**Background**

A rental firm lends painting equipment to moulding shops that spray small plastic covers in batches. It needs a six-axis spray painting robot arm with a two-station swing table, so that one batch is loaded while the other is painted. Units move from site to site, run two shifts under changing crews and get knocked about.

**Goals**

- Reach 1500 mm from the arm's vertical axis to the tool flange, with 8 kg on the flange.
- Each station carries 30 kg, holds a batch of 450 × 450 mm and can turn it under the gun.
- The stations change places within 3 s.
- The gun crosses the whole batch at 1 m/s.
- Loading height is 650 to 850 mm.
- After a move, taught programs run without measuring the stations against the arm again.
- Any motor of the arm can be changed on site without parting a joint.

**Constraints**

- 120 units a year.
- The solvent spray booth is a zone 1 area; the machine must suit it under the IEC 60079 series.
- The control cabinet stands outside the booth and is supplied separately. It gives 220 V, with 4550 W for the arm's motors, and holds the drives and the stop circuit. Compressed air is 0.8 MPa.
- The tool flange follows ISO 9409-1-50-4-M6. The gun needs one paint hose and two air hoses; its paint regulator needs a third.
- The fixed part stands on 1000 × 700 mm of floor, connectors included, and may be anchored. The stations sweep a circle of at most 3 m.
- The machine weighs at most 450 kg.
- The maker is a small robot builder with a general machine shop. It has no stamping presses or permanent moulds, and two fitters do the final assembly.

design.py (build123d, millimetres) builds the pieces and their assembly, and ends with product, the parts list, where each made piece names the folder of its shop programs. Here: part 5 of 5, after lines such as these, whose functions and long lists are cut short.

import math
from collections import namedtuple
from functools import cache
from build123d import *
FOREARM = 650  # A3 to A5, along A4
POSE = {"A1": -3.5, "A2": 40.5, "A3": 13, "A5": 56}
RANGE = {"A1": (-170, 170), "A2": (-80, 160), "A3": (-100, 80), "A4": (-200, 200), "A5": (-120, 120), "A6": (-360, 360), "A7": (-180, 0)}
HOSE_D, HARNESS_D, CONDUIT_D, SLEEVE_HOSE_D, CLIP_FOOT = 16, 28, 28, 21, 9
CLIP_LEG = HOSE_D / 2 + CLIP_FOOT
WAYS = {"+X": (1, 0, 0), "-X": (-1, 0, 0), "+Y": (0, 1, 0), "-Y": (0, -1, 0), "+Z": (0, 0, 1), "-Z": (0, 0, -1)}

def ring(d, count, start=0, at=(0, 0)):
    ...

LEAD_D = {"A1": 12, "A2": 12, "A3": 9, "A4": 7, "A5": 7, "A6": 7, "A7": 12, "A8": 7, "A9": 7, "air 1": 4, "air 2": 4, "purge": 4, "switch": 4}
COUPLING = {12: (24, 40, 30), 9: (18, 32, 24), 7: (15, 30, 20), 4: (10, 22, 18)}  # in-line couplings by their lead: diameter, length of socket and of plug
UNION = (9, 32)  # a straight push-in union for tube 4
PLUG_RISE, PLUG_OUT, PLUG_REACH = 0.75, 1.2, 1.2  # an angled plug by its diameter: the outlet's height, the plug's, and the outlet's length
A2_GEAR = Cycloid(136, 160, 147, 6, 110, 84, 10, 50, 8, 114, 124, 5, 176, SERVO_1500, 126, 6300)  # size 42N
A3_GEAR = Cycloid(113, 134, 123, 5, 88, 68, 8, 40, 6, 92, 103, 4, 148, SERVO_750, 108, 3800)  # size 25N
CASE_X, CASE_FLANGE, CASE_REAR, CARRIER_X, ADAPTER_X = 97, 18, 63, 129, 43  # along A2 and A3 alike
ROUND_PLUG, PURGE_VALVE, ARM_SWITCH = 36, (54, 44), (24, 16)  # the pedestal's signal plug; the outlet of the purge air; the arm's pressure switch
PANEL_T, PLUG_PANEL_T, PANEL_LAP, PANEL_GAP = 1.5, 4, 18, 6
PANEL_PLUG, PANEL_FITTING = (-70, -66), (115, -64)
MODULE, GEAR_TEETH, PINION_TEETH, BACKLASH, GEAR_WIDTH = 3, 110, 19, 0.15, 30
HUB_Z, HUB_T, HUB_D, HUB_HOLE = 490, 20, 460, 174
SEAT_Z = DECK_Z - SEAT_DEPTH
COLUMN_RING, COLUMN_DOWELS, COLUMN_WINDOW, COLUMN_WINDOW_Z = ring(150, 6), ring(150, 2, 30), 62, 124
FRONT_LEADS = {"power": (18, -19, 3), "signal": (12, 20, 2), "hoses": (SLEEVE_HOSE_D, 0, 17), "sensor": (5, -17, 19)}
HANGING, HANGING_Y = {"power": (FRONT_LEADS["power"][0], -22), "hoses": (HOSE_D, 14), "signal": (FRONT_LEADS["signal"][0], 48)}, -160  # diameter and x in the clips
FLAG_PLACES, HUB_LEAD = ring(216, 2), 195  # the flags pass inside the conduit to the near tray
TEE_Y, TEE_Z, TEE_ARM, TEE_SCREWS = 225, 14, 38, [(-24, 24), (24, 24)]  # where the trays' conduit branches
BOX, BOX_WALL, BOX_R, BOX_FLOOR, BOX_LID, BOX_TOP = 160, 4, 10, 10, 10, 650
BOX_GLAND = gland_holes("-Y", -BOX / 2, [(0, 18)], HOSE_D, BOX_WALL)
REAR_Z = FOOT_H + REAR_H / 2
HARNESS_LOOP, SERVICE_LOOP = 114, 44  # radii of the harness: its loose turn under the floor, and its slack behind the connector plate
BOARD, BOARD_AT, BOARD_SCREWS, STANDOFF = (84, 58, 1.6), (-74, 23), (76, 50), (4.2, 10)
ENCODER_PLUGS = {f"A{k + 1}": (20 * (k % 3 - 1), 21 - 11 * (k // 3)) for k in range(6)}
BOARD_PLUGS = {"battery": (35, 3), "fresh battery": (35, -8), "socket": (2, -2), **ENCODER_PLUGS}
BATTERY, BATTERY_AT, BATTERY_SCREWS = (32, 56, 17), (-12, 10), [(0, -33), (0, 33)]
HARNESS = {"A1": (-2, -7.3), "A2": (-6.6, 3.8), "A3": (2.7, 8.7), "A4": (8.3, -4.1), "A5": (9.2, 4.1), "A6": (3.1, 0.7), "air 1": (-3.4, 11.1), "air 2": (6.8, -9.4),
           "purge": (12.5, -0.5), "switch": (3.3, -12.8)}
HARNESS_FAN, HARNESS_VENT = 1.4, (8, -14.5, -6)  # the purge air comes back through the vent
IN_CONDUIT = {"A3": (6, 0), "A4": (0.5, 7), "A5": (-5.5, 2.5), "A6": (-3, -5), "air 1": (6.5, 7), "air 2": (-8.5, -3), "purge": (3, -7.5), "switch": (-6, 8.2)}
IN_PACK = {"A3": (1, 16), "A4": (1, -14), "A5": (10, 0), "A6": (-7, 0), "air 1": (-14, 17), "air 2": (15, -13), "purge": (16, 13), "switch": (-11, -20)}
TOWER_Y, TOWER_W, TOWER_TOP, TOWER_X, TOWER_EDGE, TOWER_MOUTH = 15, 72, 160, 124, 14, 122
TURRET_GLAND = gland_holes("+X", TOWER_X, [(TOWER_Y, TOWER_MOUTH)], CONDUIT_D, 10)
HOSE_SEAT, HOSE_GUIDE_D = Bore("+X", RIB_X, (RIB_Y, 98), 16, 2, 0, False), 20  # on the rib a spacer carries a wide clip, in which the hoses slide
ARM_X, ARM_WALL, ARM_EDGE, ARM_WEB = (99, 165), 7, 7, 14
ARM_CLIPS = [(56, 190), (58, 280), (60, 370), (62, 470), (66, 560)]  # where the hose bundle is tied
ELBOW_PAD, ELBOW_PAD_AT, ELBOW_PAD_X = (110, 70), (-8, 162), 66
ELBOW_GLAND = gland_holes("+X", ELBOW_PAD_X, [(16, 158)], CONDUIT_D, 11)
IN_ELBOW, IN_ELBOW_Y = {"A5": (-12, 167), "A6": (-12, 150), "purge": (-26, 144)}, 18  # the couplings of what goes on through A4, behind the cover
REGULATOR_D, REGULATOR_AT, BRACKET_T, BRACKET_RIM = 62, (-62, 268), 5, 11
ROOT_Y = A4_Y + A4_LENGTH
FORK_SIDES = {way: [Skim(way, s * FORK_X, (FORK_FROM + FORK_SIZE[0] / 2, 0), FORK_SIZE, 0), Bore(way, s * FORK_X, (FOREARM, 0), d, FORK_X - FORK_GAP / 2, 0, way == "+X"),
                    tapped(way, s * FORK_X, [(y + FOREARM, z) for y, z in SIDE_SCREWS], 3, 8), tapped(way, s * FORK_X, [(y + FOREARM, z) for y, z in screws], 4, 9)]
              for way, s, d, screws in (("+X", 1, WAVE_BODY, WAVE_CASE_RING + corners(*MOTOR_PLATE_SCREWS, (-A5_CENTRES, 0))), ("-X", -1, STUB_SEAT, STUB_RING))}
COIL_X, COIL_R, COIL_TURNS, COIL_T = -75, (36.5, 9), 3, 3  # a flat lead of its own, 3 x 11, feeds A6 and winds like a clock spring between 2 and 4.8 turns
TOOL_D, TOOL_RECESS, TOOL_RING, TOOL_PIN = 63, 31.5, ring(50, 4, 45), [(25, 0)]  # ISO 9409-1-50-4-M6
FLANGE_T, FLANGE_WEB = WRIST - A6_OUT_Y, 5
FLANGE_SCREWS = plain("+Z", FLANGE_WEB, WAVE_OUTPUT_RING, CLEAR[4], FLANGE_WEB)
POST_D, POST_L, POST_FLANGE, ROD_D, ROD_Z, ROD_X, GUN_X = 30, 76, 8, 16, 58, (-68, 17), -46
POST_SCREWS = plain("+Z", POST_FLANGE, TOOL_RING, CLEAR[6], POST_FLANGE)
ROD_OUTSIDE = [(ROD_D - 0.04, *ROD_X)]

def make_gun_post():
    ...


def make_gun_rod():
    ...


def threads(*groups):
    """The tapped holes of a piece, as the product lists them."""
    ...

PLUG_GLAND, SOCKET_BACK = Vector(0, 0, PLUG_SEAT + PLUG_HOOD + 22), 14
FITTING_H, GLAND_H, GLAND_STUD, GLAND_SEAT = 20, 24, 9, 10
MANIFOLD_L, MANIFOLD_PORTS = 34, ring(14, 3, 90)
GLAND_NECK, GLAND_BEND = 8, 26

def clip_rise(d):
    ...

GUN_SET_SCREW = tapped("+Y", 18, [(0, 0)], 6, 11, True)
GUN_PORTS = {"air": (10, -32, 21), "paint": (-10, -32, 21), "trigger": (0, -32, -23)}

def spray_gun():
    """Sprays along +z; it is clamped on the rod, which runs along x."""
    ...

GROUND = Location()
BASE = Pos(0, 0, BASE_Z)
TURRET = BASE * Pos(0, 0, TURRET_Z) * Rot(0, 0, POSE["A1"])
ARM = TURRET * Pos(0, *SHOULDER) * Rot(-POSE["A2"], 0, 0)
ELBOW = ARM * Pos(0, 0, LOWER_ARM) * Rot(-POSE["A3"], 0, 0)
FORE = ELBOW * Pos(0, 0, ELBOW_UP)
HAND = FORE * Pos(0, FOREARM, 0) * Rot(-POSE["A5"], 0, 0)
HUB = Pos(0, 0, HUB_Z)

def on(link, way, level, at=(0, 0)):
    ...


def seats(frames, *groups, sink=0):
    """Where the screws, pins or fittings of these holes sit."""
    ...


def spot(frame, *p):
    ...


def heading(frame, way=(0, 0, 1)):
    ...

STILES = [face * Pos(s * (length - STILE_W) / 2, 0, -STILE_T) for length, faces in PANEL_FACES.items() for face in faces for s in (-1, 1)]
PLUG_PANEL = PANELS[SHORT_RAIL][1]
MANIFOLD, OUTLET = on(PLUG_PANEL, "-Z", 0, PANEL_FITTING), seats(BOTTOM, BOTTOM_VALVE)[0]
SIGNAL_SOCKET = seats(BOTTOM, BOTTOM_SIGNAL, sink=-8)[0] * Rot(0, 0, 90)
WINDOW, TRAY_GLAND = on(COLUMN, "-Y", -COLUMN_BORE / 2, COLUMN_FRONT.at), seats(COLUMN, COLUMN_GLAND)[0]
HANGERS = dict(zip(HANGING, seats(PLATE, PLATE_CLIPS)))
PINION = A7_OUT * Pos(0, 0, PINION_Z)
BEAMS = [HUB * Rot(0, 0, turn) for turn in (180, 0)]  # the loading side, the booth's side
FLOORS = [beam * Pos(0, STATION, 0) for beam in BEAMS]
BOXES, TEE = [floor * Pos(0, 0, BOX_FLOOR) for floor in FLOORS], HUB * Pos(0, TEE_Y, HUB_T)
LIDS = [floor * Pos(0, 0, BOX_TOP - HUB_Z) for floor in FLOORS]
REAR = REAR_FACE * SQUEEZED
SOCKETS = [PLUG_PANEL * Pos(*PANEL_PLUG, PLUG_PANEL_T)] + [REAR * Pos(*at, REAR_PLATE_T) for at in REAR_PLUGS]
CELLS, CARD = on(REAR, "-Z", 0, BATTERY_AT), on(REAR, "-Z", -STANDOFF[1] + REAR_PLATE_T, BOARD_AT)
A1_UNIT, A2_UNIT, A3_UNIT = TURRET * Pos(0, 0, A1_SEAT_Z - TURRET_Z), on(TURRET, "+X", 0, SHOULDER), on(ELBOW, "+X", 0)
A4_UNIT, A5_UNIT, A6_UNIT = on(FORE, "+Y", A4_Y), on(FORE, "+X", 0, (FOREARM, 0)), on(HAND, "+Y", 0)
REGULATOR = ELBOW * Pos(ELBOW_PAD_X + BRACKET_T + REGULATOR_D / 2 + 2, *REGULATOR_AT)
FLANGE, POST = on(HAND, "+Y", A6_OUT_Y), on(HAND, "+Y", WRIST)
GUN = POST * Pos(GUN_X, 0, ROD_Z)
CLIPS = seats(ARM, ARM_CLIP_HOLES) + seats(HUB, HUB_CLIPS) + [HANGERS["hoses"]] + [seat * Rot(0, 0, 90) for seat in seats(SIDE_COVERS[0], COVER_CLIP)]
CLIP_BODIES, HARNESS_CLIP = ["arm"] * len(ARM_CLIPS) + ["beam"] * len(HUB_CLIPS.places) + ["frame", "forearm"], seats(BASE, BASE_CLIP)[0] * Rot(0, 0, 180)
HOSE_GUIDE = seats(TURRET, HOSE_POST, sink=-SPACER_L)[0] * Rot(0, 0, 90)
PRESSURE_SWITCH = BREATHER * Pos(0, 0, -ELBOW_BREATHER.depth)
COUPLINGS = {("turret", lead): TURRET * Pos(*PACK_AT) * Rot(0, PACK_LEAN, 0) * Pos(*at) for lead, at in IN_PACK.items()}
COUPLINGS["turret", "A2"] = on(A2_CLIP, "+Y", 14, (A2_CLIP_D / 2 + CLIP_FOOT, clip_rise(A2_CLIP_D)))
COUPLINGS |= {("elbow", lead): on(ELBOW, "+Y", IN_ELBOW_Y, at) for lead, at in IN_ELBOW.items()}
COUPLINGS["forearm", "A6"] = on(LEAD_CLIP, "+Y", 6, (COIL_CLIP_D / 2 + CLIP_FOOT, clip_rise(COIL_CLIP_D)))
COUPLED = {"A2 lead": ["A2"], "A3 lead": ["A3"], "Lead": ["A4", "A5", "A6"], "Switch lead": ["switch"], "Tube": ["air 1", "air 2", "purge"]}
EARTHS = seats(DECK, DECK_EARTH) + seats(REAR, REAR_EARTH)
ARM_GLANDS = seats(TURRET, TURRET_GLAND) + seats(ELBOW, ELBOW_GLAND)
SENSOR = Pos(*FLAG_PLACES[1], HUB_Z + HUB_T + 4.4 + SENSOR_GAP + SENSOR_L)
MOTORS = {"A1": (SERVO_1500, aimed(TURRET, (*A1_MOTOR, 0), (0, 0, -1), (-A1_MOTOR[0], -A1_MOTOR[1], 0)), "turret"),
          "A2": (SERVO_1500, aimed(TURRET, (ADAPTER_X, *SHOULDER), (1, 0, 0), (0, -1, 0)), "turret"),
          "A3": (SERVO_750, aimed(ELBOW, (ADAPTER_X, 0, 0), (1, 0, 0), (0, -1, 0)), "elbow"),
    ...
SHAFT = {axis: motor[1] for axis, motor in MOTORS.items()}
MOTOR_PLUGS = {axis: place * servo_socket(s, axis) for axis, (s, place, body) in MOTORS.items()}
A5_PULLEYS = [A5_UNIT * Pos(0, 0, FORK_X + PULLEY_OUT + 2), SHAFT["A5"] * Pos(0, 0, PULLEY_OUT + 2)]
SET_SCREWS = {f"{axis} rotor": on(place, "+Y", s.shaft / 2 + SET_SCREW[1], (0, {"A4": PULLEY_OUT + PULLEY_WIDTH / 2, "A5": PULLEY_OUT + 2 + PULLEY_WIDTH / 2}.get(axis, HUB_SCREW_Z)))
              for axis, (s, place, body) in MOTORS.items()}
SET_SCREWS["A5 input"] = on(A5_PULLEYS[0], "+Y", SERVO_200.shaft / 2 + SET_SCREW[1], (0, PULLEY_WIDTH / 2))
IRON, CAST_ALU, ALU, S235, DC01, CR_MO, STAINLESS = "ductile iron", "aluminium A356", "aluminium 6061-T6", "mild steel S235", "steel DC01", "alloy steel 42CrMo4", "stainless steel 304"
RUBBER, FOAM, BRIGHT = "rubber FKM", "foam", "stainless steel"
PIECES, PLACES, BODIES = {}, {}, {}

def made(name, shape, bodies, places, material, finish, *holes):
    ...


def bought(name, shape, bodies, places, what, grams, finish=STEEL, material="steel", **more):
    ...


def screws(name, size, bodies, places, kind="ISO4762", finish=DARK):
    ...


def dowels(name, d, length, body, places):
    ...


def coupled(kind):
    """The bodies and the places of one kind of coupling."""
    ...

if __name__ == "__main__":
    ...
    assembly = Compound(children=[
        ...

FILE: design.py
        *screws("Flange screw", (4, 12), "flange", seats(FLANGE, FLANGE_SCREWS)),  # Flange screw
        *dowels("Flange dowel", 6, 14, "flange", FLANGE * Pos(*TOOL_PIN[0], FLANGE_T - 8)),  # Flange dowel
        *made("Gun post", make_gun_post(), "flange", POST, ALU, "aluminium"),  # Gun post
        *screws("Post screw", (6, 16), "flange", seats(POST, POST_SCREWS), finish=BRIGHT),  # Post screw
        *made("Gun rod", make_gun_rod(), "flange", on(POST, "+X", 0, (0, ROD_Z)), STAINLESS, "stainless steel"),  # Gun rod
        *screws("Rod screw", (8, 10), "flange", POST * Pos(0, 0, ROD_Z + ROD_OUTSIDE[0][0] / 2 + 10), "ISO4026"),  # Rod screw
        *bought("Spray gun", spray_gun(), "flange", GUN, "automatic air spray gun, nozzle 1.0, 0.8 MPa; pilot air lifts its needle, a spring shuts it", 460, "chrome", "stainless steel", threads=threads(GUN_SET_SCREW)),  # Spray gun
        *screws("Gun screw", (6, 10), "flange", on(GUN, "+Y", ROD_OUTSIDE[0][0] / 2 + 10), "ISO4026"),  # Gun screw
    ])

    # ------------------------------------------------------------ helpers for the lists below
    def every(*names):
        """Copies by name: "Leg" is all legs, "Leg-2" one of them."""
        return [copy for name in names for copy in ([f"{name}-{k + 1}" for k in range(len(PLACES[name]))] if name in PLACES else [name])]

    def put(frame, way, travel, *names):
        return {"put": every(*names), "from": heading(frame, WAYS[way]), "travel": travel}

    def drive(*names, travel=45, way="+Z"):
        """Each copy goes in along its own axis."""
        steps = {}
        for copy in every(*names):
            name, number = copy.rsplit("-", 1)
            out = heading(PLACES[name][int(number) - 1], WAYS[way])
            steps.setdefault(tuple(round(v, 3) + 0 for v in out), {"put": [], "from": out, "travel": travel})["put"].append(copy)
        return list(steps.values())

    def first(*names):
        return {"put": every(*names)}

    def group(name, *steps):
        return {"group": name, "steps": list(steps)}

    def motor(axis):
        return [f"{axis} {part}-1" for part in ("stator", "brake", "encoder", "rotor") if f"{axis} {part}" in PLACES]

    def lock(body):
        return drive(f"Set screw-{list(SET_SCREWS).index(body) + 1}", travel=25)

    def with_gear(axis, gear):
        return group(f"{axis} motor", first(*motor(axis)), put(SHAFT[axis], "+Z", 40, gear), *lock(f"{axis} rotor"))

    def fit_motor(axis, gear, travel=80):
        return [with_gear(axis, gear), put(SHAFT[axis], "-Z", travel, f"@{axis} motor"), *drive(f"{axis} motor screw", travel=max(45, travel - 35))]

    def cycloid_drive(axis, unit, plate):
        return [group(f"{axis} adapter", first(plate), put(unit, "+Z", 12, f"{axis} O ring")),
                group(f"{axis} drive", first(f"{axis} case", f"{axis} carrier"), put(unit, "-Z", 30, f"@{axis} adapter"), *drive(f"{axis} adapter screw"), *fit_motor(axis, f"{axis} input gear"))]

    def plug_in(*axes):
        return [step for axis in axes for step in drive(f"{axis} plug", travel=6 if axis in ("A7", "A8", "A9") else 60)]

    def through_hatch(axis, *moves):
        return {"put": every(f"{axis} plug"), "path": [heading(MOTOR_PLUGS[axis], (0, 0, 6)), *[heading(TURRET, move) for move in moves]]}

    def by_path(link, names, *moves):
        return {"put": every(*names), "path": [heading(link, move) for move in moves]}

    def halves(body, lead):
        kind = next(kind for kind, leads in COUPLED.items() if lead in leads)
        k = coupled(kind)[1].index(COUPLINGS[body, lead])
        return [f"{kind} {half}-{k + 1}" for half in (("union",) if kind == "Tube" else ("socket", "plug"))]

    def couple_up(body, link, leads, *moves):
        """The couplings of one room are plugged in front of its opening, and laid in."""
        return [by_path(link, halves(body, lead), *moves) for lead in leads]

    def clipped(body, link, lead, clip, *moves):
        """A coupling is plugged, and goes to its place in its clip."""
        name = f"{lead} coupling"
        return [group(name, first(*halves(body, lead)), put(COUPLINGS[body, lead], "-Z", 40, clip)), by_path(link, [f"@{name}"], *moves), *drive(f"{clip} screw")]

    def station(k):
        n, axis, some = k + 1, ("A8", "A9")[k], lambda name, count: [f"{name}-{count * k + j + 1}" for j in range(count)]
        return [group(f"box {n}", first(f"Station floor-{n}"), put(GROUND, "+Z", 20, f"Station box-{n}"), put(GROUND, "+Z", 20, f"Station lid-{n}"),
                      put(GROUND, "-Z", 15, *some("Beam dowel", 4)[2:]), *drive(f"Station gland-{n}", f"Earth brush-{n}", travel=15)),
                group(f"tray drive {n}", first(f"Tray gearbox-{n}", f"Tray spindle-{n}"), *fit_motor(axis, f"Tray sun-{n}"), *plug_in(axis)),
                group(f"tray frame {n}", first(f"Spider-{n}"), *[put(GROUND, "+Z", 50, rail) for rail in some("Tray rail", 4)], put(GROUND, "+Z", 70, *some("Tray post", 4), *some("Pan guide", 4))),
                put(GROUND, "-Z", 15, *some("Beam dowel", 4)[:2]), put(GROUND, "-Z", 20, f"Beam-{n}"), put(GROUND, "+Z", 30, f"@box {n}"),
                *drive(*some("Beam washer", 10)), *drive(*some("Beam screw", 10)), *drive(*some("Beam plug", 2), travel=12),
                put(GROUND, "+Z", 170, f"@tray drive {n}"), *drive(*some("Tray gearbox screw", 8)), put(GROUND, "+Z", 30, f"Tray hub-{n}"),
                put(GROUND, "+Z", 20, f"@tray frame {n}"), *drive(*some("Spider screw", 8)), put(GROUND, "+Z", 75, f"Part tray-{n}")]

    def nearest(name, place):
        return min(zip(every(name), PLACES[name]), key=lambda copy: (copy[1].position - place.position).length)[0]

    def hinge(name, on_body, moves, frame, at=(0, 0, 0), way="+Z"):
        joint = {"name": name, "type": "hinge", "on": on_body, "moves": moves, "at": spot(frame, *at), "axis": heading(frame, WAYS[way])}
        return joint | ({"range": [end - POSE.get(name, 0) for end in RANGE[name]]} if name in RANGE else {})

    def geared(follows, leads, ratio, a, b):
        return {"follows": follows, "drive": leads, "ratio": ratio, "between": every(a, b), "unit": True}

    def cable(d, finish, start, end, *runs):
        """Runs are (body, link, points); start and end say which way it leaves and arrives, in the first and the last link."""
        bodies, points = zip(*[(body, Vector(spot(link, *p))) for body, link, places in runs for p in places])
        ways = [Vector(heading(runs[0][1], start)), *[(b - a).normalized() + (c - b).normalized() for a, b, c in zip(points, points[1:], points[2:])], Vector(heading(runs[-1][1], end))]
        return {"d": d, "finish": finish, "through": [[body, tuple(p), tuple(way.normalized())] for body, p, way in zip(bodies, points, ways)]}

    def terminal(axis, link, ahead=0):
        """Where a lead leaves its motor's plug."""
        d = MOTORS[axis][0].plug
        return spot(link.inverse() * MOTOR_PLUGS[axis], PLUG_REACH * d + ahead, 0, PLUG_RISE * d)

    def arc(r, angles, z, at=(0, 0)):
        return [(*ring(2 * r, 1, angle, at)[0], z) for angle in angles]

    def shifted(points, by):
        return [tuple(Vector(p) + Vector(by)) for p in points]

    def abreast(points, u, v, right):
        """A lead's way in a bundle; at the bundle's far end it lies u to the right of the middle, and v beside it."""
        points, right, placed = [Vector(p) for p in points], Vector(right), []
        ahead = [(b - a).normalized() for a, b in zip(points, points[1:])]
        for p, before, after in zip(points[::-1], [ahead[0], *ahead][::-1], [*ahead, ahead[-1]][::-1]):
            way = (before + after).normalized()
            right = (right - right.dot(way) * way).normalized()
            placed.insert(0, tuple(p + u * right + v * way.cross(right)))
        return placed

    def in_clip(clip, d, link=GROUND):
        """Where what a P-clip holds goes in and comes out."""
        return [spot(link.inverse() * clip, d / 2 + CLIP_FOOT, y, clip_rise(d)) for y in (-6, 6)]

    def inside(runs, by):
        """A lead's way in a conduit, so far off its middle."""
        return [(body, link, shifted(points, by)) for body, link, points in runs]

    # ------------------------------------------------------------ cables and hoses
    X, Y, Z, NX, NY, NZ = (WAYS[way] for way in ("+X", "+Y", "+Z", "-X", "-Y", "-Z"))
    JACKET, POWER, SIGNAL, EARTH, TUBING, WRAP = "black rubber", "orange plastic", "grey plastic", "green plastic", "#d9dcd8 plastic", "#b9bbb4 plastic"
    SAFE = "#5aa0dc plastic"  # the blue of intrinsically safe circuits
    INLET, WINDOW_Z = Vector(spot(SOCKETS[0], 0, 0, -SOCKET_BACK)), SEAT_Z + COLUMN_WINDOW_Z
    SIGNAL_UP = Vector(spot(SIGNAL_SOCKET, 0, 0, -8 - GLAND_STUD))
    PANEL_AIR = PLUG_PANEL * Pos(*PANEL_FITTING, PLUG_PANEL_T)
    BOARD_FACE = BASE.inverse() * CARD * Pos(0, 0, BOARD[2])
    POWER_IN, SIGNAL_IN = (Vector(spot(BASE.inverse() * SOCKETS[k], 0, 0, -SOCKET_BACK)) for k in (1, 2))
    USER_AIR = [spot(BASE.inverse() * seat, 0, 0, -12) for seat in PLACES["Air fitting"][:2]], [spot(ELBOW.inverse() * seat, 0, 0, -12) for seat in PLACES["Air fitting"][2:]]
    PURGE_PORTS = [spot(MANIFOLD, *at, MANIFOLD_L) for at in MANIFOLD_PORTS]
    BUNDLE = {"air": (8, 4.2, 0), "paint": (6, -4, 0), "trigger": (4, -1, 5.8), "pilot": (4, -1, -5.8)}  # each hose's diameter and its place in the clips
    # The hoses hang in a clip under the mounting plate, and are tied to the signal cable at its plug. From there they stand in a bow to the guide on the turret, and in another
    # to the lower arm: the two have the 1310 that A1 asks at its left stop.
    HOSE_RISE = [(56, -255, 581), (76, -335, 600), (82, -362, 650), (82, -363, 702)]
    HOSE_ARC = [(130, -425, 14), (172, -456, 93), (186, -384, 129), (170, -215, 130), *in_clip(HOSE_GUIDE, HOSE_GUIDE_D, TURRET)[::-1], (184, -9, 105), (268, 0, 86), (346, 52, 103), (326, 150, 140)]
    HOSE_FOOT = (212, 62, 50)
    LOOP_Z, UPTURN = 16, 50  # the harness lies on the mounting plate, and turns up into A1 on this radius
    CLIPPED, SLACK_X = Vector(spot(BASE.inverse() * HARNESS_CLIP, HARNESS_D / 2 + CLIP_FOOT, 0, clip_rise(HARNESS_D))), -6
    # the service loop stands upright behind the connector plate, which it lets come off by 200 and turn over for the battery
    SLACK = [(x, CLIPPED.Y, z) for middle, turns in ((SLACK_X, range(270, 89, -30)), (CLIPPED.X - SERVICE_LOOP, (90, 60, 30, 0))) for x, z, _ in arc(SERVICE_LOOP, turns, 0, (middle, REAR_Z))]
    HARNESS_WAY = [(POWER_IN.X, POWER_IN.Y, 60), (21, -200, 48), *SLACK, (66, -186, 66), (53, -175, 50), (33, -156, 44), (-2, -128, 37), (-42, -110, 30), *arc(HARNESS_LOOP, (222, 195), 26),
                   *arc(HARNESS_LOOP, range(165, -16, -30), LOOP_Z), *arc(UPTURN, (-45, -90, -135), LOOP_Z, (UPTURN, -UPTURN)),
                   *[(0, y, z) for y, z, _ in arc(UPTURN, (-90, -60, -30, 0), 0, (-UPTURN, LOOP_Z + UPTURN))], (0, 0, LOOP_Z + UPTURN + 20)]
    ARM_CONDUIT = [("turret", TURRET, [spot(TURRET.inverse() * ARM_GLANDS[0], 0, 0, GLAND_SEAT), (220, 22, 102), (276, 78, 76), (282, 154, 104)]),
                   ("arm", ARM, [(208, 24, 33), (161, 1, 109), (134, 6, 185), (132, 30, 300), (132, 30, 400), (134, 12, 470), (166, 6, 543), (225, 7, 617)]),
                   ("elbow", ELBOW, [(246, 10, 83), (185, 14, 152), spot(ELBOW.inverse() * ARM_GLANDS[1], 0, 0, GLAND_SEAT)])]

    def board_plug(name):
        return spot(BOARD_FACE, *BOARD_PLUGS[name], 0)

    def through_gland(name):
        return [spot(PLACES[name][0], 0, 0, height) for height in (GLAND_H + 2, GLAND_SEAT, -GLAND_STUD - 6)]

    def window(lead, *places):
        """Straight through the grommet in the column."""
        d, x, z = FRONT_LEADS[lead]
        return [(x, -y, WINDOW_Z + z) for y in places or (62, 70, 78)]

    def up_to(end, radius):
        """Up the column, and a quarter turn toward the window or the gland."""
        x, y, z = end
        return [(x, y - math.copysign(radius, y) * math.sin(math.radians(turn)), z - radius + radius * math.cos(math.radians(turn)) - drop) for turn, drop in ((90, 70), (90, 0), (60, 0), (30, 0))]

    def out_of_column(lead, radius):
        return [*up_to(window(lead)[0], radius), *window(lead)]

    def hung(lead):
        """From the window up to the clip under the mounting plate."""
        start, clip = Vector(window(lead)[-1]), in_clip(HANGERS[lead], HANGING[lead][0])
        x, y, z = Vector(clip[0]) - start
        return [*[tuple(start + Vector(aside * x, along * y, aside * z)) for along, aside in ((0.27, 0.13), (0.5, 0.5), (0.73, 0.87))], *clip]

    def to_plug(k, lead):
        """From the column to a plug on the base."""
        end, r = Vector(spot(SOCKETS[k], *PLUG_GLAND)), 64
        return [*hung(lead), ((end.X + HANGING[lead][1]) / 2, -255, 580),
                *[(end.X, end.Y - r * math.sin(math.radians(turn)), end.Z - r + r * math.cos(math.radians(turn))) for turn in range(180, -1, -30)]]

    def gland_at(k, lead, inside=0):
        """Where a lead enters the arm's conduit in the turret (0), or leaves it in the elbow (1)."""
        x, (y, z) = ((TOWER_X, TURRET_GLAND.places[0]), (ELBOW_PAD_X, ELBOW_GLAND.places[0]))[k]
        return x - GLAND_STUD - inside, y + IN_CONDUIT[lead][0], z + IN_CONDUIT[lead][1]

    def coupling(body, lead, side):
        """Where a lead goes into its coupling (-1), or comes out of it (1)."""
        length = UNION[1] / 2 if lead in COUPLED["Tube"] else COUPLING[LEAD_D[lead]][1 if side < 0 else 2]
        return body, COUPLINGS[body, lead], [(0, 0, side * length)]

    def up_a1(lead, finish, start, *runs):
        """The base's harness: through the sleeve's grommet to a coupling in the turret, or to A1's own plug."""
        x, y = (HARNESS_FAN * v for v in HARNESS[lead])
        end = ("turret", TURRET, [terminal(lead, TURRET)]) if lead == "A1" else coupling("turret", lead, -1)
        return cable(LEAD_D[lead], finish, start, Z, *runs, ("turret", TURRET, [(x, y, -24), (x, y, -8), (x, y, 6)]), end)

    def motor_lead(axis):
        """From the socket through the service loop and the clip, round the loose turn and up A1's hollow."""
        (x, _, z), *way = abreast(HARNESS_WAY, *HARNESS[axis], X)
        return up_a1(axis, POWER, (-1, 6, -2), ("frame", BASE, [(x, POWER_IN.Y, z), *way]))

    def encoder_cores(axis, level):
        """They leave the motor's lead behind the socket, where its jacket ends."""
        start, (x, _, z) = board_plug(axis), abreast(HARNESS_WAY, *HARNESS[axis], X)[0]
        return cable(4, SIGNAL, Y, (1, -2, -1), ("frame", BASE, [start, (start[0] + 16, -212, level), (x - 30, -211, level - 4), (x, POWER_IN.Y, z)]))

    def air_line(lead, start, shift):
        """It has a loop of its own behind its fitting, and then joins the motors' leads."""
        loop = shifted([(-88, -205, 72), (-112, -198, 56), (-96, -190, 37), (-68, -189, 52)], shift)
        return up_a1(lead, TUBING, Y, ("frame", BASE, [start, *loop, *abreast(HARNESS_WAY, *HARNESS[lead], X)[6:]]))

    def up_arm(lead, finish, end, *onward):
        """The arm's harness: from the couplings in the turret through the conduit into the elbow."""
        return cable(LEAD_D[lead], finish, Z, end, coupling("turret", lead, 1), ("turret", TURRET, [gland_at(0, lead, 20), gland_at(0, lead)]),
                     *inside(ARM_CONDUIT, (0, *IN_CONDUIT[lead])), ("elbow", ELBOW, [gland_at(1, lead)]), *onward)

    def to_a4(lead, finish, r):
        """A half turn behind the elbow's cover brings it to its coupling, which a hand reaches there."""
        (x, z), y = IN_ELBOW[lead], IN_ELBOW_Y - COUPLING[LEAD_D["A5"]][1]
        start, turn = Vector(gland_at(1, lead)), arc(r, (-30, -80, -130), z, (x + r, y))
        across = Vector(turn[0]) - start
        return up_arm(lead, finish, Z, ("elbow", ELBOW, [start + Vector(0.76 * across.X, 0.4 * across.Y, 0.4 * across.Z), *turn]), coupling("elbow", lead, -1))

    def through_a4(lead, finish, at, end, way, *onward):
        """The forearm's harness: from the couplings in the elbow through A4's hollow; the belt is changed over its loose end."""
        x, z = at
        return cable(LEAD_D[lead], finish, Z, end, coupling("elbow", lead, 1), ("elbow", FORE, [(x, 82, z), (x, 100, z)]), ("forearm", FORE, [(x, ROOT_Y + 10, z), (x, 400, z), *way]), *onward)

    def coil():
        """The flat lead of A6: its outer end is plugged into the coupling that the fork holds, its inner end turns with the motor's plug."""
        count = 8 * COIL_TURNS
        points = [(COIL_X, *ring(2 * (COIL_R[0] + (COIL_R[1] - COIL_R[0]) * k / count), 1, 90 - 45 * k, (FOREARM, 0))[0]) for k in range(count + 1)]
        return cable(COIL_T, POWER, Z, Y, coupling("forearm", "A6", 1), ("forearm", FORE, points[:-4]), ("wrist", FORE, points[-4:]))

    def to_station(k):
        """Down through the hub's tongue, along inside the beam and up to the box."""
        return "beam", BEAMS[k], [(0, 312, HUB_T + clip_rise(HOSE_D)), (0, 360, 10), (0, 402, -11), (0, 450, -14), (0, 650, -15), (0, 700, -9), (0, 750, 19),
                                  *[spot(BEAMS[k].inverse() * PLACES["Station gland"][k], 0, 0, height) for height in (GLAND_H + 6, GLAND_SEAT)]]

    def to_tray(k, lead, finish, start, in_trunk, in_branch, end, *in_box):
        """Up the column, through the trays' conduit and the tee, and along a branch into a station's box."""
        rising, entry = ("frame", GROUND, [*up_to(THROUGH_WALL[0], 28), *THROUGH_WALL]), (in_branch, GLAND_STUD - BOX / 2, BOX_FLOOR + BOX_GLAND.places[0][1])
        bend = [("beam", TEE, arc(21, (-90, -135, -180), TEE_Z, (19, 18)))] if k else []
        return cable(LEAD_D[lead], finish, NX, end, ("frame", GROUND, start), *inside([rising, *TRAY_CONDUIT], in_trunk), *bend, *inside(BRANCHES[k], (in_branch, 0, 0)), ("beam", FLOORS[k], [entry, *in_box]))

    def hose(name, end, *runs):
        """Out of the sleeve at the column, past the plugs, round the turret and along the lower arm."""
        (d, a, b), clips = BUNDLE[name], [(ARM_X[1] + clip_rise(HOSE_D), y, z) for y, z in ARM_CLIPS]
        fixed = [window("hoses")[-1], *hung("hoses"), *HOSE_RISE]
        way = abreast([*fixed, *[spot(TURRET, *p) for p in HOSE_ARC], *[spot(ARM, *p) for p in (HOSE_FOOT, *clips[:2])]], b, a, heading(ARM, X))
        return cable(d, TUBING, NY, end, ("frame", GROUND, way[:len(fixed)]), ("turret", GROUND, way[len(fixed):-3]), ("arm", GROUND, way[-3:-2]),
                     ("arm", ARM, shifted([*clips, (205, 50, 630), (262, 44, 700)], (b, a, 0))), *runs)

    def tie(body, link, at, way, d):
        """A cable tie round something of diameter d."""
        frame = link * Plane(at, z_dir=way).location
        return cable(3, "white plastic", Y, Y, (body, frame, [(x, y, z + turn / 120) for turn in range(0, 361, 60) for x, y, z in arc(d / 2 + 2, [turn], -1.5)]))

    def tie_on(body, link, points, k, d):
        before, here, after = map(Vector, points[k - 1:k + 2])
        return tie(body, link, here, (here - before).normalized() + (after - here).normalized(), d)

    def past_elbow(name):
        return "elbow", ELBOW, shifted([(245, 42, 150), (165, 50, 178), (112, 105, 176), (86, 165, 145)], (0, 0, BUNDLE[name][2]))

    def to_gun(name):
        """A hanging bight under the forearm gives A4 its turn; past the clip on the belt cover, in which they slide, a loose ring round the gun gives A5 and A6 theirs."""
        (d, a, b), (x, y, z) = BUNDLE[name], spot(FORE.inverse() * CLIPS[-1], CLIP_LEG, 0, clip_rise(HOSE_D))
        return [("forearm", FORE, shifted([(76, 185, -75), (62, 212, -155), (52, 272, -182), (54, 326, -128), (64, 385, -30), (x, 500, -12), (x, y - 18, z), (x, y + 12, z), (x, 664, -48), (94, 676, -95)], (b, 0, a))),
                ("flange", GUN, [*shifted([(88, 74, -52), (10, 82, -26), (-54, 52, -12), (-72, -10, -2), (-62, -66, 6)], (0, a, b)),
                                 *[p for by in ((-26, -54, 0), (0, -22, 0), (0, 0, 0)) for p in shifted([GUN_PORTS[name]], by)]])]

    # the trays' conduit is held by its gland and by the tee, and lies in a bight between them, which rolls round the column as the beam swings
    THROUGH_WALL = [spot(TRAY_GLAND, *p) for p in [(0, 0, -19), *[(x, 0, z) for x, z, _ in arc(GLAND_BEND, (180, 150, 120), 0, (GLAND_BEND, GLAND_NECK))]]]
    TRAY_CONDUIT = [("frame", GROUND, [*[spot(TRAY_GLAND, GLAND_BEND + x, 0, GLAND_NECK + GLAND_BEND) for x in (0, GLAND_H)], (95, 102, 535), (150, 74, 535)]),
                    ("beam", GROUND, [*arc(68, range(-90, 61, 30), 538, (208, 130)), (195, 210, 535), (125, 225, 528), spot(TEE, TEE_ARM, 0, TEE_Z)])]
    BRANCHES = [[("beam", TEE, [(-TEE_ARM, 0, TEE_Z)]), ("beam", HUB, [*arc(212, [120], 30), *arc(HUB_LEAD, (150, 176, 184, 210), HUB_T + clip_rise(HOSE_D)),
                 (-100, -168, 29), (-30, -200, 29), *[(0, y, HUB_T + clip_rise(HOSE_D)) for y in (-262, -288)]]), to_station(0)],
                [("beam", TEE, [(0, TEE_ARM, TEE_Z)]), to_station(1)]]
    # Rails, all from the cabinet, which holds their breakers, fuses and Ex barriers:
    #   servo power, 220 V three-phase from nine drives, through the pedestal's power plug: A1 and A2 8 A (24 peak) and A7 6 A (18) on 1.5 mm2, A3 4.5 A (13.5) on 0.75 mm2,
    #     all four on the twelve 40 A poles; the other five under 3 A (9) on 0.34 mm2 and 15 of the 10 A poles;
    #   brakes, 24 V 4 A from the brake relays, on 14 more of those; the stop circuit drops the drives' contactor, these relays and the trigger valve;
    #   earth, to a stud on the deck, one on the connector plate, and in each lead to the motor's frame and the link that it is bolted to; a brush earths each tray
    #     through the bare faces of hub, spider and pan, and the hoses are conductive and earth the regulator, the gun and, by their clips, the lower arm;
    #   encoders, 5 V 0.15 A each, RS-485 and a screen, and the nine thermal protectors, each to its drive's input: 52 of the round plug's 61 poles, 28 of the base's 40.
    #     The arm's six get 24 V 0.25 A as far as the battery board, which makes 5.1 V of it and has a plug for each; the longest lead, 4 m of 0.25 mm2, loses 0.11 V.
    #     A7 to A9 have a pair of 0.34 mm2 each from their drives, which loses 0.13 V.
    #     While the cabinet is off the encoders get 3.6 V from the battery board, fused and held to 36 mA (A7 to A9: from the cabinet, through a barrier);
    #   home sensor, the purge valve's two switches and the arm's pressure switch, 8.2 V 3 mA, intrinsically safe, on blue leads of their own.
    # Each motor has one lead with all of these; in the rear box the encoder cores of A1 to A6 leave it for the board. The arm's leads come ready made in four lengths,
    #   each renewed by itself: the base's, from the sockets' inserts (which unscrew and drop back through the plate) to the couplings in the turret; the arm's, in its conduit;
    #   the forearm's, from the couplings in the elbow; and the A6 coil. Their ends pass A1's sleeve and A4's liner one after another.
    # Explosion protection is by pressure (IEC 60079-2, pxb). Pedestal, column, base, turret, elbow, forearm, wrist and both stations are one closed room of some 130 l,
    #   joined by the conduits. Clean air enters at the plug panel, is piped to the three far ends, and leaves by the purge valve. The cabinet switches no rail on until
    #   the flow switch has seen 300 l/min for 3 minutes. It then shuts the purge supply and holds 0.5 kPa through a throttle that gives 20 l/min at most, less than an open
    #   cover or a torn conduit lets out. Two pressure switches in series, one in the purge valve and one in the elbow, drop every rail and the trigger valve under 0.25 kPa.
    # Hoses, from the valves and the paint pot beside the cabinet, 0.8 MPa at most: spray air to the gun; paint through the regulator to the gun; pilot air, which sets
    #   the regulator; trigger air, which opens the gun. They cross that room in a sealed sleeve. Two spare air lines run inside, from the connector plate to the elbow's cover.
    # What lies in the floor's wrap and in the hoses' sleeve is drawn only where it comes out
    cables = [
        cable(24, JACKET, X, (0.6, 0.8, 0), ("frame", GROUND, [spot(SOCKETS[0], *PLUG_GLAND), (545, -62, 150), (605, -35, 70), (670, 50, 30)])),
        cable(56, WRAP, (0.6, 0.8, 0), (0.7, 0.7, 0), ("frame", GROUND, [(645, 18, 29), (745, 140, 29), (890, 285, 29), (1040, 440, 29)])),
        cable(8, TUBING, X, (0.7, 0.7, -0.2), ("frame", GROUND, [spot(PANEL_AIR, 0, 0, FITTING_H), (430, 108, 172), (520, 75, 105), (605, 25, 62), (665, 40, 45)])),
        cable(34, "#5c625c plastic", (-0.6, -0.8, 0), (-0.8, 0.6, 0), ("frame", GROUND, [(655, 28, 28), (585, -16, 20), (500, -18, 18), (425, 20, 18), (296, 101, 18)])),
        cable(14, JACKET, NY, (0.8, -0.6, 0), ("frame", GROUND, [spot(SIGNAL_SOCKET, PLUG_REACH * ROUND_PLUG, 0, PLUG_RISE * ROUND_PLUG), (241, 100, 76), (280, 84, 42), (345, 66, 24)])),
        cable(SLEEVE_HOSE_D, WRAP, (-0.8, 0.6, 0), NY, ("frame", GROUND, [(312, 95, 13), (250, 132, 13), (192, 158, 18), (146, 173, 52),
              *through_gland("Hose gland"), (104, 140, 240), (15, 30, 345), *out_of_column("hoses", 68)])),
        cable(5, SAFE, X, (0.8, -0.6, 0), ("frame", GROUND, [spot(OUTLET, PURGE_VALVE[0] / 2, 0, 30), (20, 152, 60), (150, 130, 8), (304, 84, 12)])),
        cable(FRONT_LEADS["sensor"][0], SAFE, (-0.8, 0.6, 0), NZ, ("frame", GROUND, [(305, 86, 7), (160, 136, 4), (70, 162, 45), *through_gland("Sensor gland"), (10, 115, 270),
              *out_of_column("sensor", 85), (-28, -102, 582), (-62, -108, 586), (-102, -68, 587), (-108, -32, 588), (-108, -16, 588), (-108, -4, 582), spot(SENSOR, 0, 0, 0)])),
        cable(LEAD_D["A7"], POWER, NX, Y, ("frame", GROUND, [tuple(INLET + Vector(0, 0, -30)), (60, -105, 165), (-70, -135, 195), (-125, -105, 214), terminal("A7", GROUND)])),
        cable(FRONT_LEADS["power"][0], JACKET, NX, Y, ("frame", GROUND, [tuple(INLET + Vector(0, 0, -10)), (170, -60, 195), (25, -20, 290), *out_of_column("power", 60), *to_plug(1, "power")])),
        cable(FRONT_LEADS["signal"][0], JACKET, Z, Y, ("frame", GROUND, [tuple(SIGNAL_UP), (195, 125, 220), (50, 25, 330), *out_of_column("signal", 64), *to_plug(2, "signal")])),
        cable(6, SIGNAL, Z, NX, ("frame", GROUND, [tuple(SIGNAL_UP + Vector(8, -4, 0)), (250, 130, 195), (300, 0, 205), (285, -62, 205), (240, -68, 205)])),
        cable(SLEEVE_HOSE_D, JACKET, X, NX, *TRAY_CONDUIT),
        cable(HOSE_D, JACKET, NX, Y, *BRANCHES[0]),
        cable(HOSE_D, JACKET, Y, Y, *BRANCHES[1]),
        # a turn round the motor lets the drive be plugged above the lid before it is lowered
        *[to_tray(k, axis, POWER, [tuple(INLET + Vector(0, x, 18)), (170, x - 50, 228), (45, x + 5, 320)], (x, 0, 0), 2, X,
                  (11, -51, 28), (34, -39, 28), *arc(55, range(-15, 181, 45), 28), (-53, -16, 28), (-38, -32, 28), terminal(axis, FLOORS[k])) for k, (axis, x) in enumerate((("A8", -4), ("A9", 4)))],
        *[to_tray(k, "purge", TUBING, [PURGE_PORTS[k], (200, 80, 225), (55, 40, 330)], (0, 0, z), -4, Z, (-8, -56, 40), (-8, -52, 70)) for k, z in enumerate((-5.5, 5.5))],
        cable(6, SIGNAL, (-1, 2, 0), NY, ("frame", BASE, [tuple(SIGNAL_IN + Vector(0, 0, 30)), (72, -211, 117), (-48, -210, 116), board_plug("socket")])),
        cable(3, JACKET, Y, NY, ("frame", BASE, [spot(BASE.inverse() * CELLS, 8, -10, BATTERY[2]), (-20, -208, 107), board_plug("battery")])),
        *[encoder_cores(axis, 82 + 4.5 * k) for k, axis in enumerate(ENCODER_PLUGS)],
        cable(CONDUIT_D, "#8a8b88 plastic", X, NX, *ARM_CONDUIT),
        *map(motor_lead, ENCODER_PLUGS),
        cable(LEAD_D["A2"], POWER, Z, NX, coupling("turret", "A2", 1), ("turret", MOTOR_PLUGS["A2"], [terminal("A2", MOTOR_PLUGS["A2"])])),
        up_arm("A3", POWER, Y, ("elbow", ELBOW, [(30, 19, 153), (10, 0, 134), (-14, -34, 120), (-28, -52, 85), (-30, -51, 38), (-44, -49, 12), (-72, -47, 0), (-95, -33, 0), terminal("A3", ELBOW)])),
        up_arm("A4", POWER, NZ, ("elbow", ELBOW, [(32, 11, 163), (16, -10, 146), (4, -38, 135), terminal("A4", ELBOW)])),
        to_a4("A5", POWER, 23),
        to_a4("A6", POWER, 23),
        through_a4("A5", POWER, (4, 2), Y, [(-2, 474, 0), (-38, 501, 0), terminal("A5", FORE)]),
        through_a4("A6", POWER, (-4, 2), Z, [(-15, 468, 11), (-33, 504, 19), (-58, 536, 25)], coupling("forearm", "A6", -1)),
        coil(),
        up_a1("purge", TUBING, NX, ("frame", GROUND, [PURGE_PORTS[2], (200, 85, 215), (75, 10, 330), (42, -4, 430), (34, -2, 560), (18, -2, 660)])),
        to_a4("purge", TUBING, 32),
        # its jet flushes the wrist body through the stub's bore
        through_a4("purge", TUBING, (0, -5), (1, 1, 0), [(-15, 468, -12), (-34, 504, -19), (-60, 548, -18), (-66, 590, -5), (-67, 612, 0), (-67, 632, 0), (-64, 639, 0)]),
        up_a1("switch", SAFE, (-0.8, 0.6, 0), ("frame", GROUND, [(302, 92, 7), (150, 146, 4), (40, 166, 42), *through_gland("Switch gland"), (20, 100, 280), (46, 10, 430), (42, -8, 560), (19, -9, 660)])),
        up_arm("switch", SAFE, NY, ("elbow", ELBOW, [(32, 6, 180), (12, -16, 194), spot(ELBOW.inverse() * PRESSURE_SWITCH, 0, ARM_SWITCH[0] / 2, -ARM_SWITCH[1] / 2)])),
        air_line("air 1", USER_AIR[0][0], (0, 0, 0)),
        air_line("air 2", USER_AIR[0][1], (10, 0, 2)),
        up_arm("air 1", TUBING, NY, ("elbow", ELBOW, [(25, 18, 170), (6, -16, 160), (-16, -46, 153), USER_AIR[1][0]])),
        up_arm("air 2", TUBING, NY, ("elbow", ELBOW, [(47, 2, 157), (42, -22, 158), (27, -50, 152), USER_AIR[1][1]])),
        cable(4, EARTH, NX, X, ("frame", GROUND, [tuple(INLET + Vector(0, -10, 38)), (230, -85, 260), (130, -72, 375), spot(EARTHS[0], -19, 0, 3.6)])),
        cable(4, EARTH, Y, X, ("frame", BASE, [tuple(POWER_IN + Vector(-12, 0, -10)), (6, -213, 68), (-24, -211, 58), (-43, -218, 48), spot(BASE.inverse() * EARTHS[1], -19, 0, 3.6)])),
        tie("frame", GROUND, Vector(HOSE_RISE[-1]) + Vector(7, 0, 0), (0, -1, 1), 31),
        *[tie_on("turret", TURRET, HOSE_ARC, k, HOSE_D) for k in (1, 2, 6, 7)],
        tie("elbow", FORE, (-1, 76, 1), Y, 17),
        tie("forearm", FORE, (0, 400, 0), Y, 16),
        *[tie_on("arm", ARM, ARM_CONDUIT[1][2], k, CONDUIT_D) for k in (1, 6)],
        hose("air", Y, past_elbow("air"), *to_gun("air")),
        hose("trigger", Y, past_elbow("trigger"), *to_gun("trigger")),
        hose("paint", Z, ("elbow", ELBOW, [(250, 20, 160), (170, -15, 190), (112, -52, 200), spot(ELBOW.inverse() * REGULATOR, 0, 0, -34)])),
        cable(BUNDLE["paint"][0], TUBING, Y, Y, ("elbow", ELBOW, [spot(ELBOW.inverse() * REGULATOR, 0, REGULATOR_D / 2 + 8, -14), (104, 60, 236), (86, 160, 165)]), *to_gun("paint")),
        hose("pilot", NZ, ("elbow", ELBOW, [(246, 15, 163), (168, -22, 192), (104, -92, 225), (52, -108, 290), (62, -92, 345), (92, -68, 345), spot(ELBOW.inverse() * REGULATOR, 0, 0, 42)])),
    ]

    pinion_ratio = -GEAR_TEETH / PINION_TEETH
    product = {
        "name": "Six-axis spray painting robot on a two-station swing table",
        "yearly": 120,
        "pieces": PIECES,
        "bodies": BODIES,
        "joins": [*[[leg, other, "weld"] for leg, foot in zip(every("Leg"), every("Foot")) for other in (foot, "Deck-1")],  # MIG fillets
                  *[[f"{name}-{k + 1}", f"Leg-{leg}", "weld"] for name, ends in (("Long rail", ((3, 4), (1, 2))), ("Short rail", ((2, 3), (1, 4)))) for k in range(4) for leg in ends[k // 2]],
                  *[[rail, "Deck-1", "weld"] for rail in every("Cross rail", "Long rail-2", "Long rail-4", "Short rail-2", "Short rail-4")],
                  *[["Bottom-1", other, "weld"] for other in every("Leg", "Long rail-1", "Long rail-3", "Short rail-1", "Short rail-3")],  # one airtight seam, round the legs too
                  *[[stile, nearest("Leg", place), "weld"] for stile, place in zip(every("Stile"), STILES)],  # their ends are welded to the rails too, and ground flush
                  *[[copy, "Deck-1", "weld"] for copy in every("Gear guard", "Stop lug")], ["Skirt-1", "Hub-1", "weld"], ["Guard lip-1", "Gear guard-1", "glue"],
                  *[[f"Station box-{n}", f"Station {plate}-{n}", "weld"] for n in (1, 2) for plate in ("floor", "lid")],
                  *[[f"Tray rail-{4 * n + k + 1}", other, "weld"] for n in (0, 1) for k in range(4) for other in (f"Tray rail-{4 * n + (k + 1) % 4 + 1}", f"Spider-{n + 1}")],
                  *[[post, f"Spider-{k // 4 + 1}", "weld"] for name in ("Tray post", "Pan guide") for k, post in enumerate(every(name))],
                  *[[f"Part tray-{n}", f"Spider-{n}", "rests"] for n in (1, 2)],  # the corner guides locate it
                  *[[row, f"Part tray-{n + 1}", "rests"] for n, name in enumerate(("Bare parts", "Painted parts")) for row in every(name)],
                  *[[f"Beam plug-{k + 1}", f"Beam-{k // 2 + 1}", "press"] for k in range(4)],
                  *[[dowel, f"Station floor-{k // 4 + 1}" if k % 4 > 1 else "Hub-1", "press"] for k, dowel in enumerate(every("Beam dowel"))],
                  *[[f"Stop pin-{n}", other, "press"] for n, seat in ((1, "Gear housing-1"), (2, "Hub-1")) for other in (seat, f"Stop buffer-{n}")],
                  *[[copy, f"{seat}-1", "press"] for name, seat in (("Hub dowel", "Large gear"), ("Base dowel", "Mounting plate"), ("Turret dowel", "Gear housing"), ("A2 dowel", "A2 carrier"),
                    ("A3 dowel", "A3 carrier"), ("Flange dowel", "Tool flange"), ("Standoff", "Connector plate"), ("Cable sleeve", "Gear housing"), ("A1 seal", "Base"), ("A2 seal", "Lower arm"),
                    ("A3 seal", "Lower arm"), ("A4 seal", "Collar"), ("A5 seal", "A5 case"), ("A6 seal", "Wrist body"), ("Hub seal", "Hub"), ("A5 bearing outer", "Wrist body"), ("Column dowel", "Column"),
                    ("A4 housing dowel", "Elbow"), ("A1 tube seal", "A1 carrier"), ("Harness grommet", "Cable sleeve"), ("Front grommet", "Column"), ("Blind grommet", "Plug panel")) for copy in every(name)],
                  ["Coupling clip-1", halves("turret", "A2")[0], "clamp"], ["Lead clip-1", halves("forearm", "A6")[0], "clamp"], ["Rating plate-1", "Base-1", "glue"]],
        "joints": [hinge("A1", "frame", "turret", TURRET), hinge("A2", "turret", "arm", ARM, (CASE_X, 0, 0), "-X"), hinge("A3", "arm", "elbow", ELBOW, (CASE_X, 0, 0), "-X"),
                   hinge("A4", "elbow", "forearm", A4_UNIT), hinge("A5", "forearm", "wrist", HAND, way="-X"), hinge("A6", "wrist", "flange", FLANGE),
                   hinge("A7", "frame", "beam", HUB), hinge("A8", "beam", "near tray", LIDS[0]), hinge("A9", "beam", "far tray", LIDS[1]),
                   hinge("A1 centre gear", "turret", "A1 centre gear", A1_UNIT), hinge("A4 input", "elbow", "A4 input", A4_UNIT), hinge("A5 input", "forearm", "A5 input", A5_PULLEYS[0]),
                   hinge("A7 pinion", "frame", "A7 pinion", PINION), *[hinge(f"{axis} rotor", body, f"{axis} rotor", place) for axis, (s, place, body) in MOTORS.items()]],
        "couples": [geared("A1 centre gear", "A1", -28, "A1 centre gear", "A1 carrier"), geared("A1 rotor", "A1 centre gear", 4, "A1 input gear", "A1 centre gear"),
                    geared("A2 rotor", "A2", -A2_GEAR.ratio, "A2 input gear", "A2 carrier"), geared("A3 rotor", "A3", A3_GEAR.ratio, "A3 input gear", "A3 carrier"),
                    geared("A4 input", "A4", -50, "A4 wave generator", "A4 output"), geared("A5 input", "A5", 80, "A5 wave generator", "A5 output"),
                    {"follows": "A4 rotor", "drive": "A4 input", "between": ["A4 motor pulley-1", "A4 hollow pulley-1"], "belt": "A4 belt-1"},
                    {"follows": "A5 rotor", "drive": "A5 input", "between": ["A5 pulley-2", "A5 pulley-1"], "belt": "A5 belt-1"},
                    geared("A6 rotor", "A6", -50, "A6 wave generator", "A6 output"),
                    {"follows": "A7 pinion", "drive": "A7", "ratio": pinion_ratio, "between": ["Pinion-1", "Large gear-1"]},
                    geared("A7 rotor", "A7 pinion", 20, "A7 sun", "A7 gearbox shaft"),
                    geared("A8 rotor", "A8", 50, "Tray sun-1", "Tray spindle-1"), geared("A9 rotor", "A9", 50, "Tray sun-2", "Tray spindle-2")],
        # motor torque x ratio x efficiency, and no more than the reducer bears. The controller holds A2 and A3 to 450 degrees/s2 each: with 8 kg at full reach that asks
        # some 750 N m of A2. It also holds A1, A2 and A3 together to 12 m/s2 across the forearm, at the gun and at the wrist: with 8 kg at the gun, A4's bearing
        # then has 92 N m of tilt from weight and 113 from the move, 205 of its 258.
        "drives": [{"joint": axis, "by": [f"{axis} stator-1", f"{axis} rotor-1"], "rated": rated, "peak": peak, "speed": speed, "brake": bool(MOTORS[axis][0].brake)}
                   for axis, rated, peak, speed in (("A1", 430, 1200, 160), ("A2", 412, 1020, 170), ("A3", 205, 610, 165), ("A4", 45, 125, 360), ("A5", 29, 56, 360),
                                                    ("A6", 21, 44, 500), ("A7", 320, 950, 130), ("A8", 57, 170, 270), ("A9", 57, 170, 270))],
        "tools": [{"on": "Tool flange-1", "at": spot(POST, 0, 0, 0), "payload_kg": 8}],
        "carries": [{"on": [tray], "newtons": 300} for tray in every("Part tray")],
        "cables": cables,
        # The belts are endless; each is looped over its pulleys while its motor is slid in, which the order calls wound
        "order": [
            first("Deck"), put(GROUND, "-Z", 30, "Leg"), put(GROUND, "-Z", 50, "Cross rail"), put(GROUND, "-Z", 130, "Bottom"), *drive("Long rail", "Short rail", way="-Y", travel=60),
            *drive("Stile", travel=20), put(GROUND, "-Z", 20, "Foot"), put(GROUND, "+Z", 35, "Gear guard", "Stop lug"), put(GROUND, "+Z", 25, "Guard lip"),
            put(GROUND, "+Z", 30, "Column"), *drive("Column dowel-1", "Column dowel-2"), *drive("Column foot screw", "Earth washer-1", "Grease nipple-4", "Grease nipple-5", "Grease nozzle"),
            *drive("Earth lug-1"), *drive("Earth stud"), put(GROUND, "+Z", 170, "Slewing inner ring", "Slewing outer ring"), *drive("Slewing screw"),
            group("A7 drive", first("A7 gearbox", "A7 gearbox shaft"), *fit_motor("A7", "A7 sun"), put(GROUND, "+Z", 55, "Pinion"), *drive("Pinion screw", travel=15)),
            put(GROUND, "-Z", 70, "@A7 drive"), *drive("A7 gearbox screw"), *plug_in("A7"), put(GROUND, "+Z", 150, "Large gear"), *drive("Hub dowel"),
            group("hub", first("Hub"), put(GROUND, "-Z", 30, "Skirt", "Hub seal", "Stop pin-2"), put(GROUND, "-Z", 35, "Stop buffer-2")), put(GROUND, "+Z", 160, "@hub"),
            *drive("Hub screw", "Home flag", "Conduit tee", travel=50), *drive("Tee screw"),
            *station(0), *station(1),
            *drive("Front grommet", "Column gland", travel=25),
            group("sensor", first("Sensor plate"), put(GROUND, "-Z", 40, "Home sensor"), put(GROUND, "-Z", 35, "Sensor nut-1"), put(GROUND, "+Z", 30, "Sensor nut-2")),
            group("mounting plate", first("Mounting plate"), *drive("Sensor spacer"), put(GROUND, "-Z", 30, "@sensor"), *drive("Sensor plate screw")),
            put(GROUND, "+Z", 100, "@mounting plate"), *drive("Column dowel-3", "Column dowel-4"), *drive("Column head screw", "Base dowel"),
            group("turret", first("Gear housing"), put(TURRET, "+Z", 105, "Cable sleeve"), put(TURRET, "-Z", 100, "A1 case", "A1 carrier", "A1 centre gear"), *drive("A1 case screw", "A1 tube seal"),
                  *fit_motor("A1", "A1 input gear"), *drive("Grease nipple-1", "Grease plug-1", "Turret dowel"), put(TURRET, "-Z", 40, "Stop pin-1"),
                  put(TURRET, "+Z", 185, "Turret"), *drive("Turret screw"), put(TURRET, "-Z", 35, "Stop buffer-1")),
            # while the base is open below, its harness is laid in and led up A1's sleeve; grommet and clip then close round it
            group("base", first("Base"), put(GROUND, "+Z", 25, "A1 seal"), put(GROUND, "+Z", 115, "@turret"), *drive("A1 carrier screw"),
                  by_path(TURRET, ["Harness grommet"], (0, 0, 110), (0, 15, 0), (-170, 0, 0)), *drive("Harness clip", travel=80), *drive("Harness clip screw", travel=80)),
            put(GROUND, "+Z", 30, "@base"), *drive("Base washer"), *drive("Base screw"),
            *cycloid_drive("A2", A2_UNIT, "Shoulder adapter"), put(TURRET, "+X", 240, "@A2 drive"), *drive("A2 case screw", "A2 dowel", "Grease nipple-2", "Grease plug-2"),
            group("lower arm", first("Lower arm"), put(ARM, "-X", 15, "A2 seal", "A3 seal")), put(ARM, "+X", 60, "@lower arm"), *drive("Shoulder ring"), *drive("A2 carrier screw"),
            *cycloid_drive("A3", A3_UNIT, "Elbow adapter"),
            group("elbow", first("Elbow"), put(ELBOW, "+X", 200, "@A3 drive"), *drive("A3 case screw", "A3 dowel", "Grease nipple-3", "Grease plug-3", "A4 housing dowel", "Gauge plug"),
                  by_path(ELBOW, ["Arm pressure switch"], (0, 0, -40), (0, -60, 0)), *drive("Breather")),
            put(ELBOW, "-X", 60, "@elbow"), *drive("Elbow ring"), *drive("A3 carrier screw"),
            group("wrist", first("Wrist body"), put(HAND, "+Y", 45, "A6 case", "A6 output"), *drive("A6 case screw"),
                  put(HAND, "+Y", 15, "A6 seal"), put(HAND, "+Y", 15, "Tool flange"), *drive("Flange screw", "Flange dowel")),
            *[group(f"{axis} motor", first(*motor(axis)), put(SHAFT[axis], "+Z", 40, f"Motor plate-{n}"), *drive(f"{axis} motor screw"), put(SHAFT[axis], "+Z", 25, wheel), *lock(f"{axis} rotor"))
              for n, axis, wheel in ((1, "A4", "A4 motor pulley"), (2, "A5", "A5 pulley-2"))],
            group("forearm", first("Forearm"), put(FORE, "-Y", 20, "A4 case", "A4 output", "A4 wave generator"), *drive("A4 output screw"),
                  group("collar", first("Collar"), put(FORE, "+Y", 10, "A4 seal")), put(FORE, "-Y", 100, "@collar"), put(FORE, "-Y", 50, "A4 housing"), *drive("A4 case screw"),
                  put(FORE, "-Y", 30, "A4 hollow pulley"), *drive("A4 pulley screw"), put(FORE, "-Y", 45, "@A4 motor"), {"put": ["A4 belt-1"], "in_place": "wound"}, *drive(*every("Motor plate screw")[:4]),
                  group("A5 reducer", first("A5 case", "A5 output", "A5 wave generator"), put(FORE, "-X", 12, "A5 seal")),
                  put(FORE, "+Y", 130, "@wrist"), put(FORE, "+X", 35, "@A5 reducer"), *drive("A5 case screw"),
                  *drive("A5 output screw", travel=110), *fit_motor("A6", "A6 wave generator", 165),
                  put(FORE, "-X", 35, "A5 bearing inner", "A5 bearing outer"), put(FORE, "-X", 35, "Stub"), *drive("Stub screw"), *clipped("forearm", FORE, "A6", "Lead clip", (-30, 0, 0)),
                  put(FORE, "+X", 25, "A5 pulley-1"), *lock("A5 input"), put(FORE, "+X", 110, "@A5 motor"), {"put": ["A5 belt-1"], "in_place": "wound"}, *drive(*every("Motor plate screw")[4:]),
                  put(HAND, "-Y", 8, "Wrist gasket"), put(HAND, "-Y", 8, "Wrist cap"), *drive("Wrist cap screw", travel=12)),
            put(FORE, "+Y", 135, "@forearm"), *drive(*every("A4 housing screw")[:3], travel=70), *drive(*every("A4 housing screw")[3:], travel=70),
            through_hatch("A1", (0, 35, 25), (-160, 0, 0)), through_hatch("A2", (0, -80, -60), (-100, 0, 0)), *plug_in("A3", "A4", "A5", "A6"),
            *couple_up("turret", TURRET, sorted(IN_PACK, key=lambda lead: IN_PACK[lead][1]), (0, 10, 0), (-10, 25, 0), (0, 0, 55), (-190, 0, 0)), *couple_up("elbow", ELBOW, IN_ELBOW, (0, -150, 0)),
            *drive("Coupling spacer"), *clipped("turret", TURRET, "A2", "Coupling clip", (-40, 0, 0), (0, -35, 12), (-120, 0, 0)),
            *drive("Shoulder gasket", "Hatch gasket", "Elbow gasket", "Cover gasket", "Side gasket", "Connector gasket"),
            *drive("Conduit gland", "Shoulder cap", "Hatch", "Elbow cap", "Elbow cover", "Belt cover", "Cable cover"),
            *drive("Shoulder cap screw", "Hatch screw", "Elbow cap screw", "Elbow cover screw", "Belt cover screw", "Cable cover screw"),
            group("connector plate", first("Connector plate"), put(REAR, "+Z", 12, "Standoff"), put(REAR, "-Z", 10, "Battery board", "Battery pack"),
                  *drive("Board screw", "Battery screw", "Earth washer-2"), *drive("Earth lug-2"), *drive("Plate earth stud")),
            put(REAR, "+Z", 35, "@connector plate"), *drive("Connector plate screw", "Rating plate"),
            group("plug panel", first("Plug panel"), *drive("Air inlet", "Blind grommet"), *drive("Purge manifold", travel=15)),
            *drive("Hose gland", "Sensor gland", "Switch gland", "Purge valve", "Round socket", "Long gasket", "Short gasket", travel=20), *drive("Round plug", "Long panel", "Short panel", travel=20),
            put(PLUG_PANEL, "+Z", 45, "@plug panel"), *drive("Panel screw"), *drive("Socket", "Signal socket"), *drive("Socket screw", "Air fitting"),
            *drive("Plug", "Signal plug"), *drive("Plug gland", "Signal gland"),
            group("regulator", first("Regulator bracket"), put(ELBOW, "+X", 10, "Paint regulator"), *drive("Regulator screw")), put(ELBOW, "+X", 20, "@regulator"), *drive("Bracket screw", "Hose clip"),
            *drive("Power clip", "Signal clip", "Guide spacer", "Deck screw"), *drive("Hose guide"), *drive("Clip screw", "Cable clip screw", "Guide screw", "Gun post"),
            *drive("Post screw", travel=100), put(POST, "-X", 95, "Gun rod"), *drive("Rod screw"), put(POST, "-X", 50, "Spray gun"), *drive("Gun screw"),
            put(GROUND, "+Z", 20, "Bare parts", "Painted parts")],
        "show": [{"move": {"A1": 16, "A2": -4, "A3": 4, "A4": -20, "A5": -15, "A6": -30}, "seconds": 0.7},
                 {"move": {"A1": -10, "A2": 6, "A3": -10, "A4": 20, "A5": -8, "A6": 30}, "seconds": 1},
                 {"move": {"A1": 16, "A2": 15, "A3": -30, "A4": -20, "A5": 0, "A6": -30, "A9": 90}, "seconds": 1},
                 {"move": {"A1": 0, "A2": -25, "A3": 5, "A4": 0, "A5": -30, "A6": 90}, "seconds": 0.7},
                 {"move": {"A7": -180}, "seconds": 1.8},
                 {"move": {"A2": 0, "A3": 0, "A5": 0, "A6": 0, "A8": 90}, "seconds": 0.8}],
        # flows: the purge air, from the plug panel through the closed room to its valve; and the two spare air lines, whose tubes are among the cables and no pieces
        "spec": {"grams": 370000, "volts": 220, "watts": 4550, "mates": [["Tool flange-1", "PCD 50"]],
                 "flows": [{"of": "air", "bar": 0.01, "in": spot(PANEL_AIR, 0, 0, FITTING_H - 1), "out": spot(OUTLET, 0, 0, PURGE_VALVE[1] - 1), "bore": 2.5},
                           *[{"of": "air", "bar": 8, "in": spot(inlet, 0, 0, FITTING_H - 1), "out": spot(outlet, 0, 0, FITTING_H - 1), "bore": 2.5}
                             for inlet, outlet in zip(PLACES["Air fitting"][:2], PLACES["Air fitting"][2:])]]},
    }
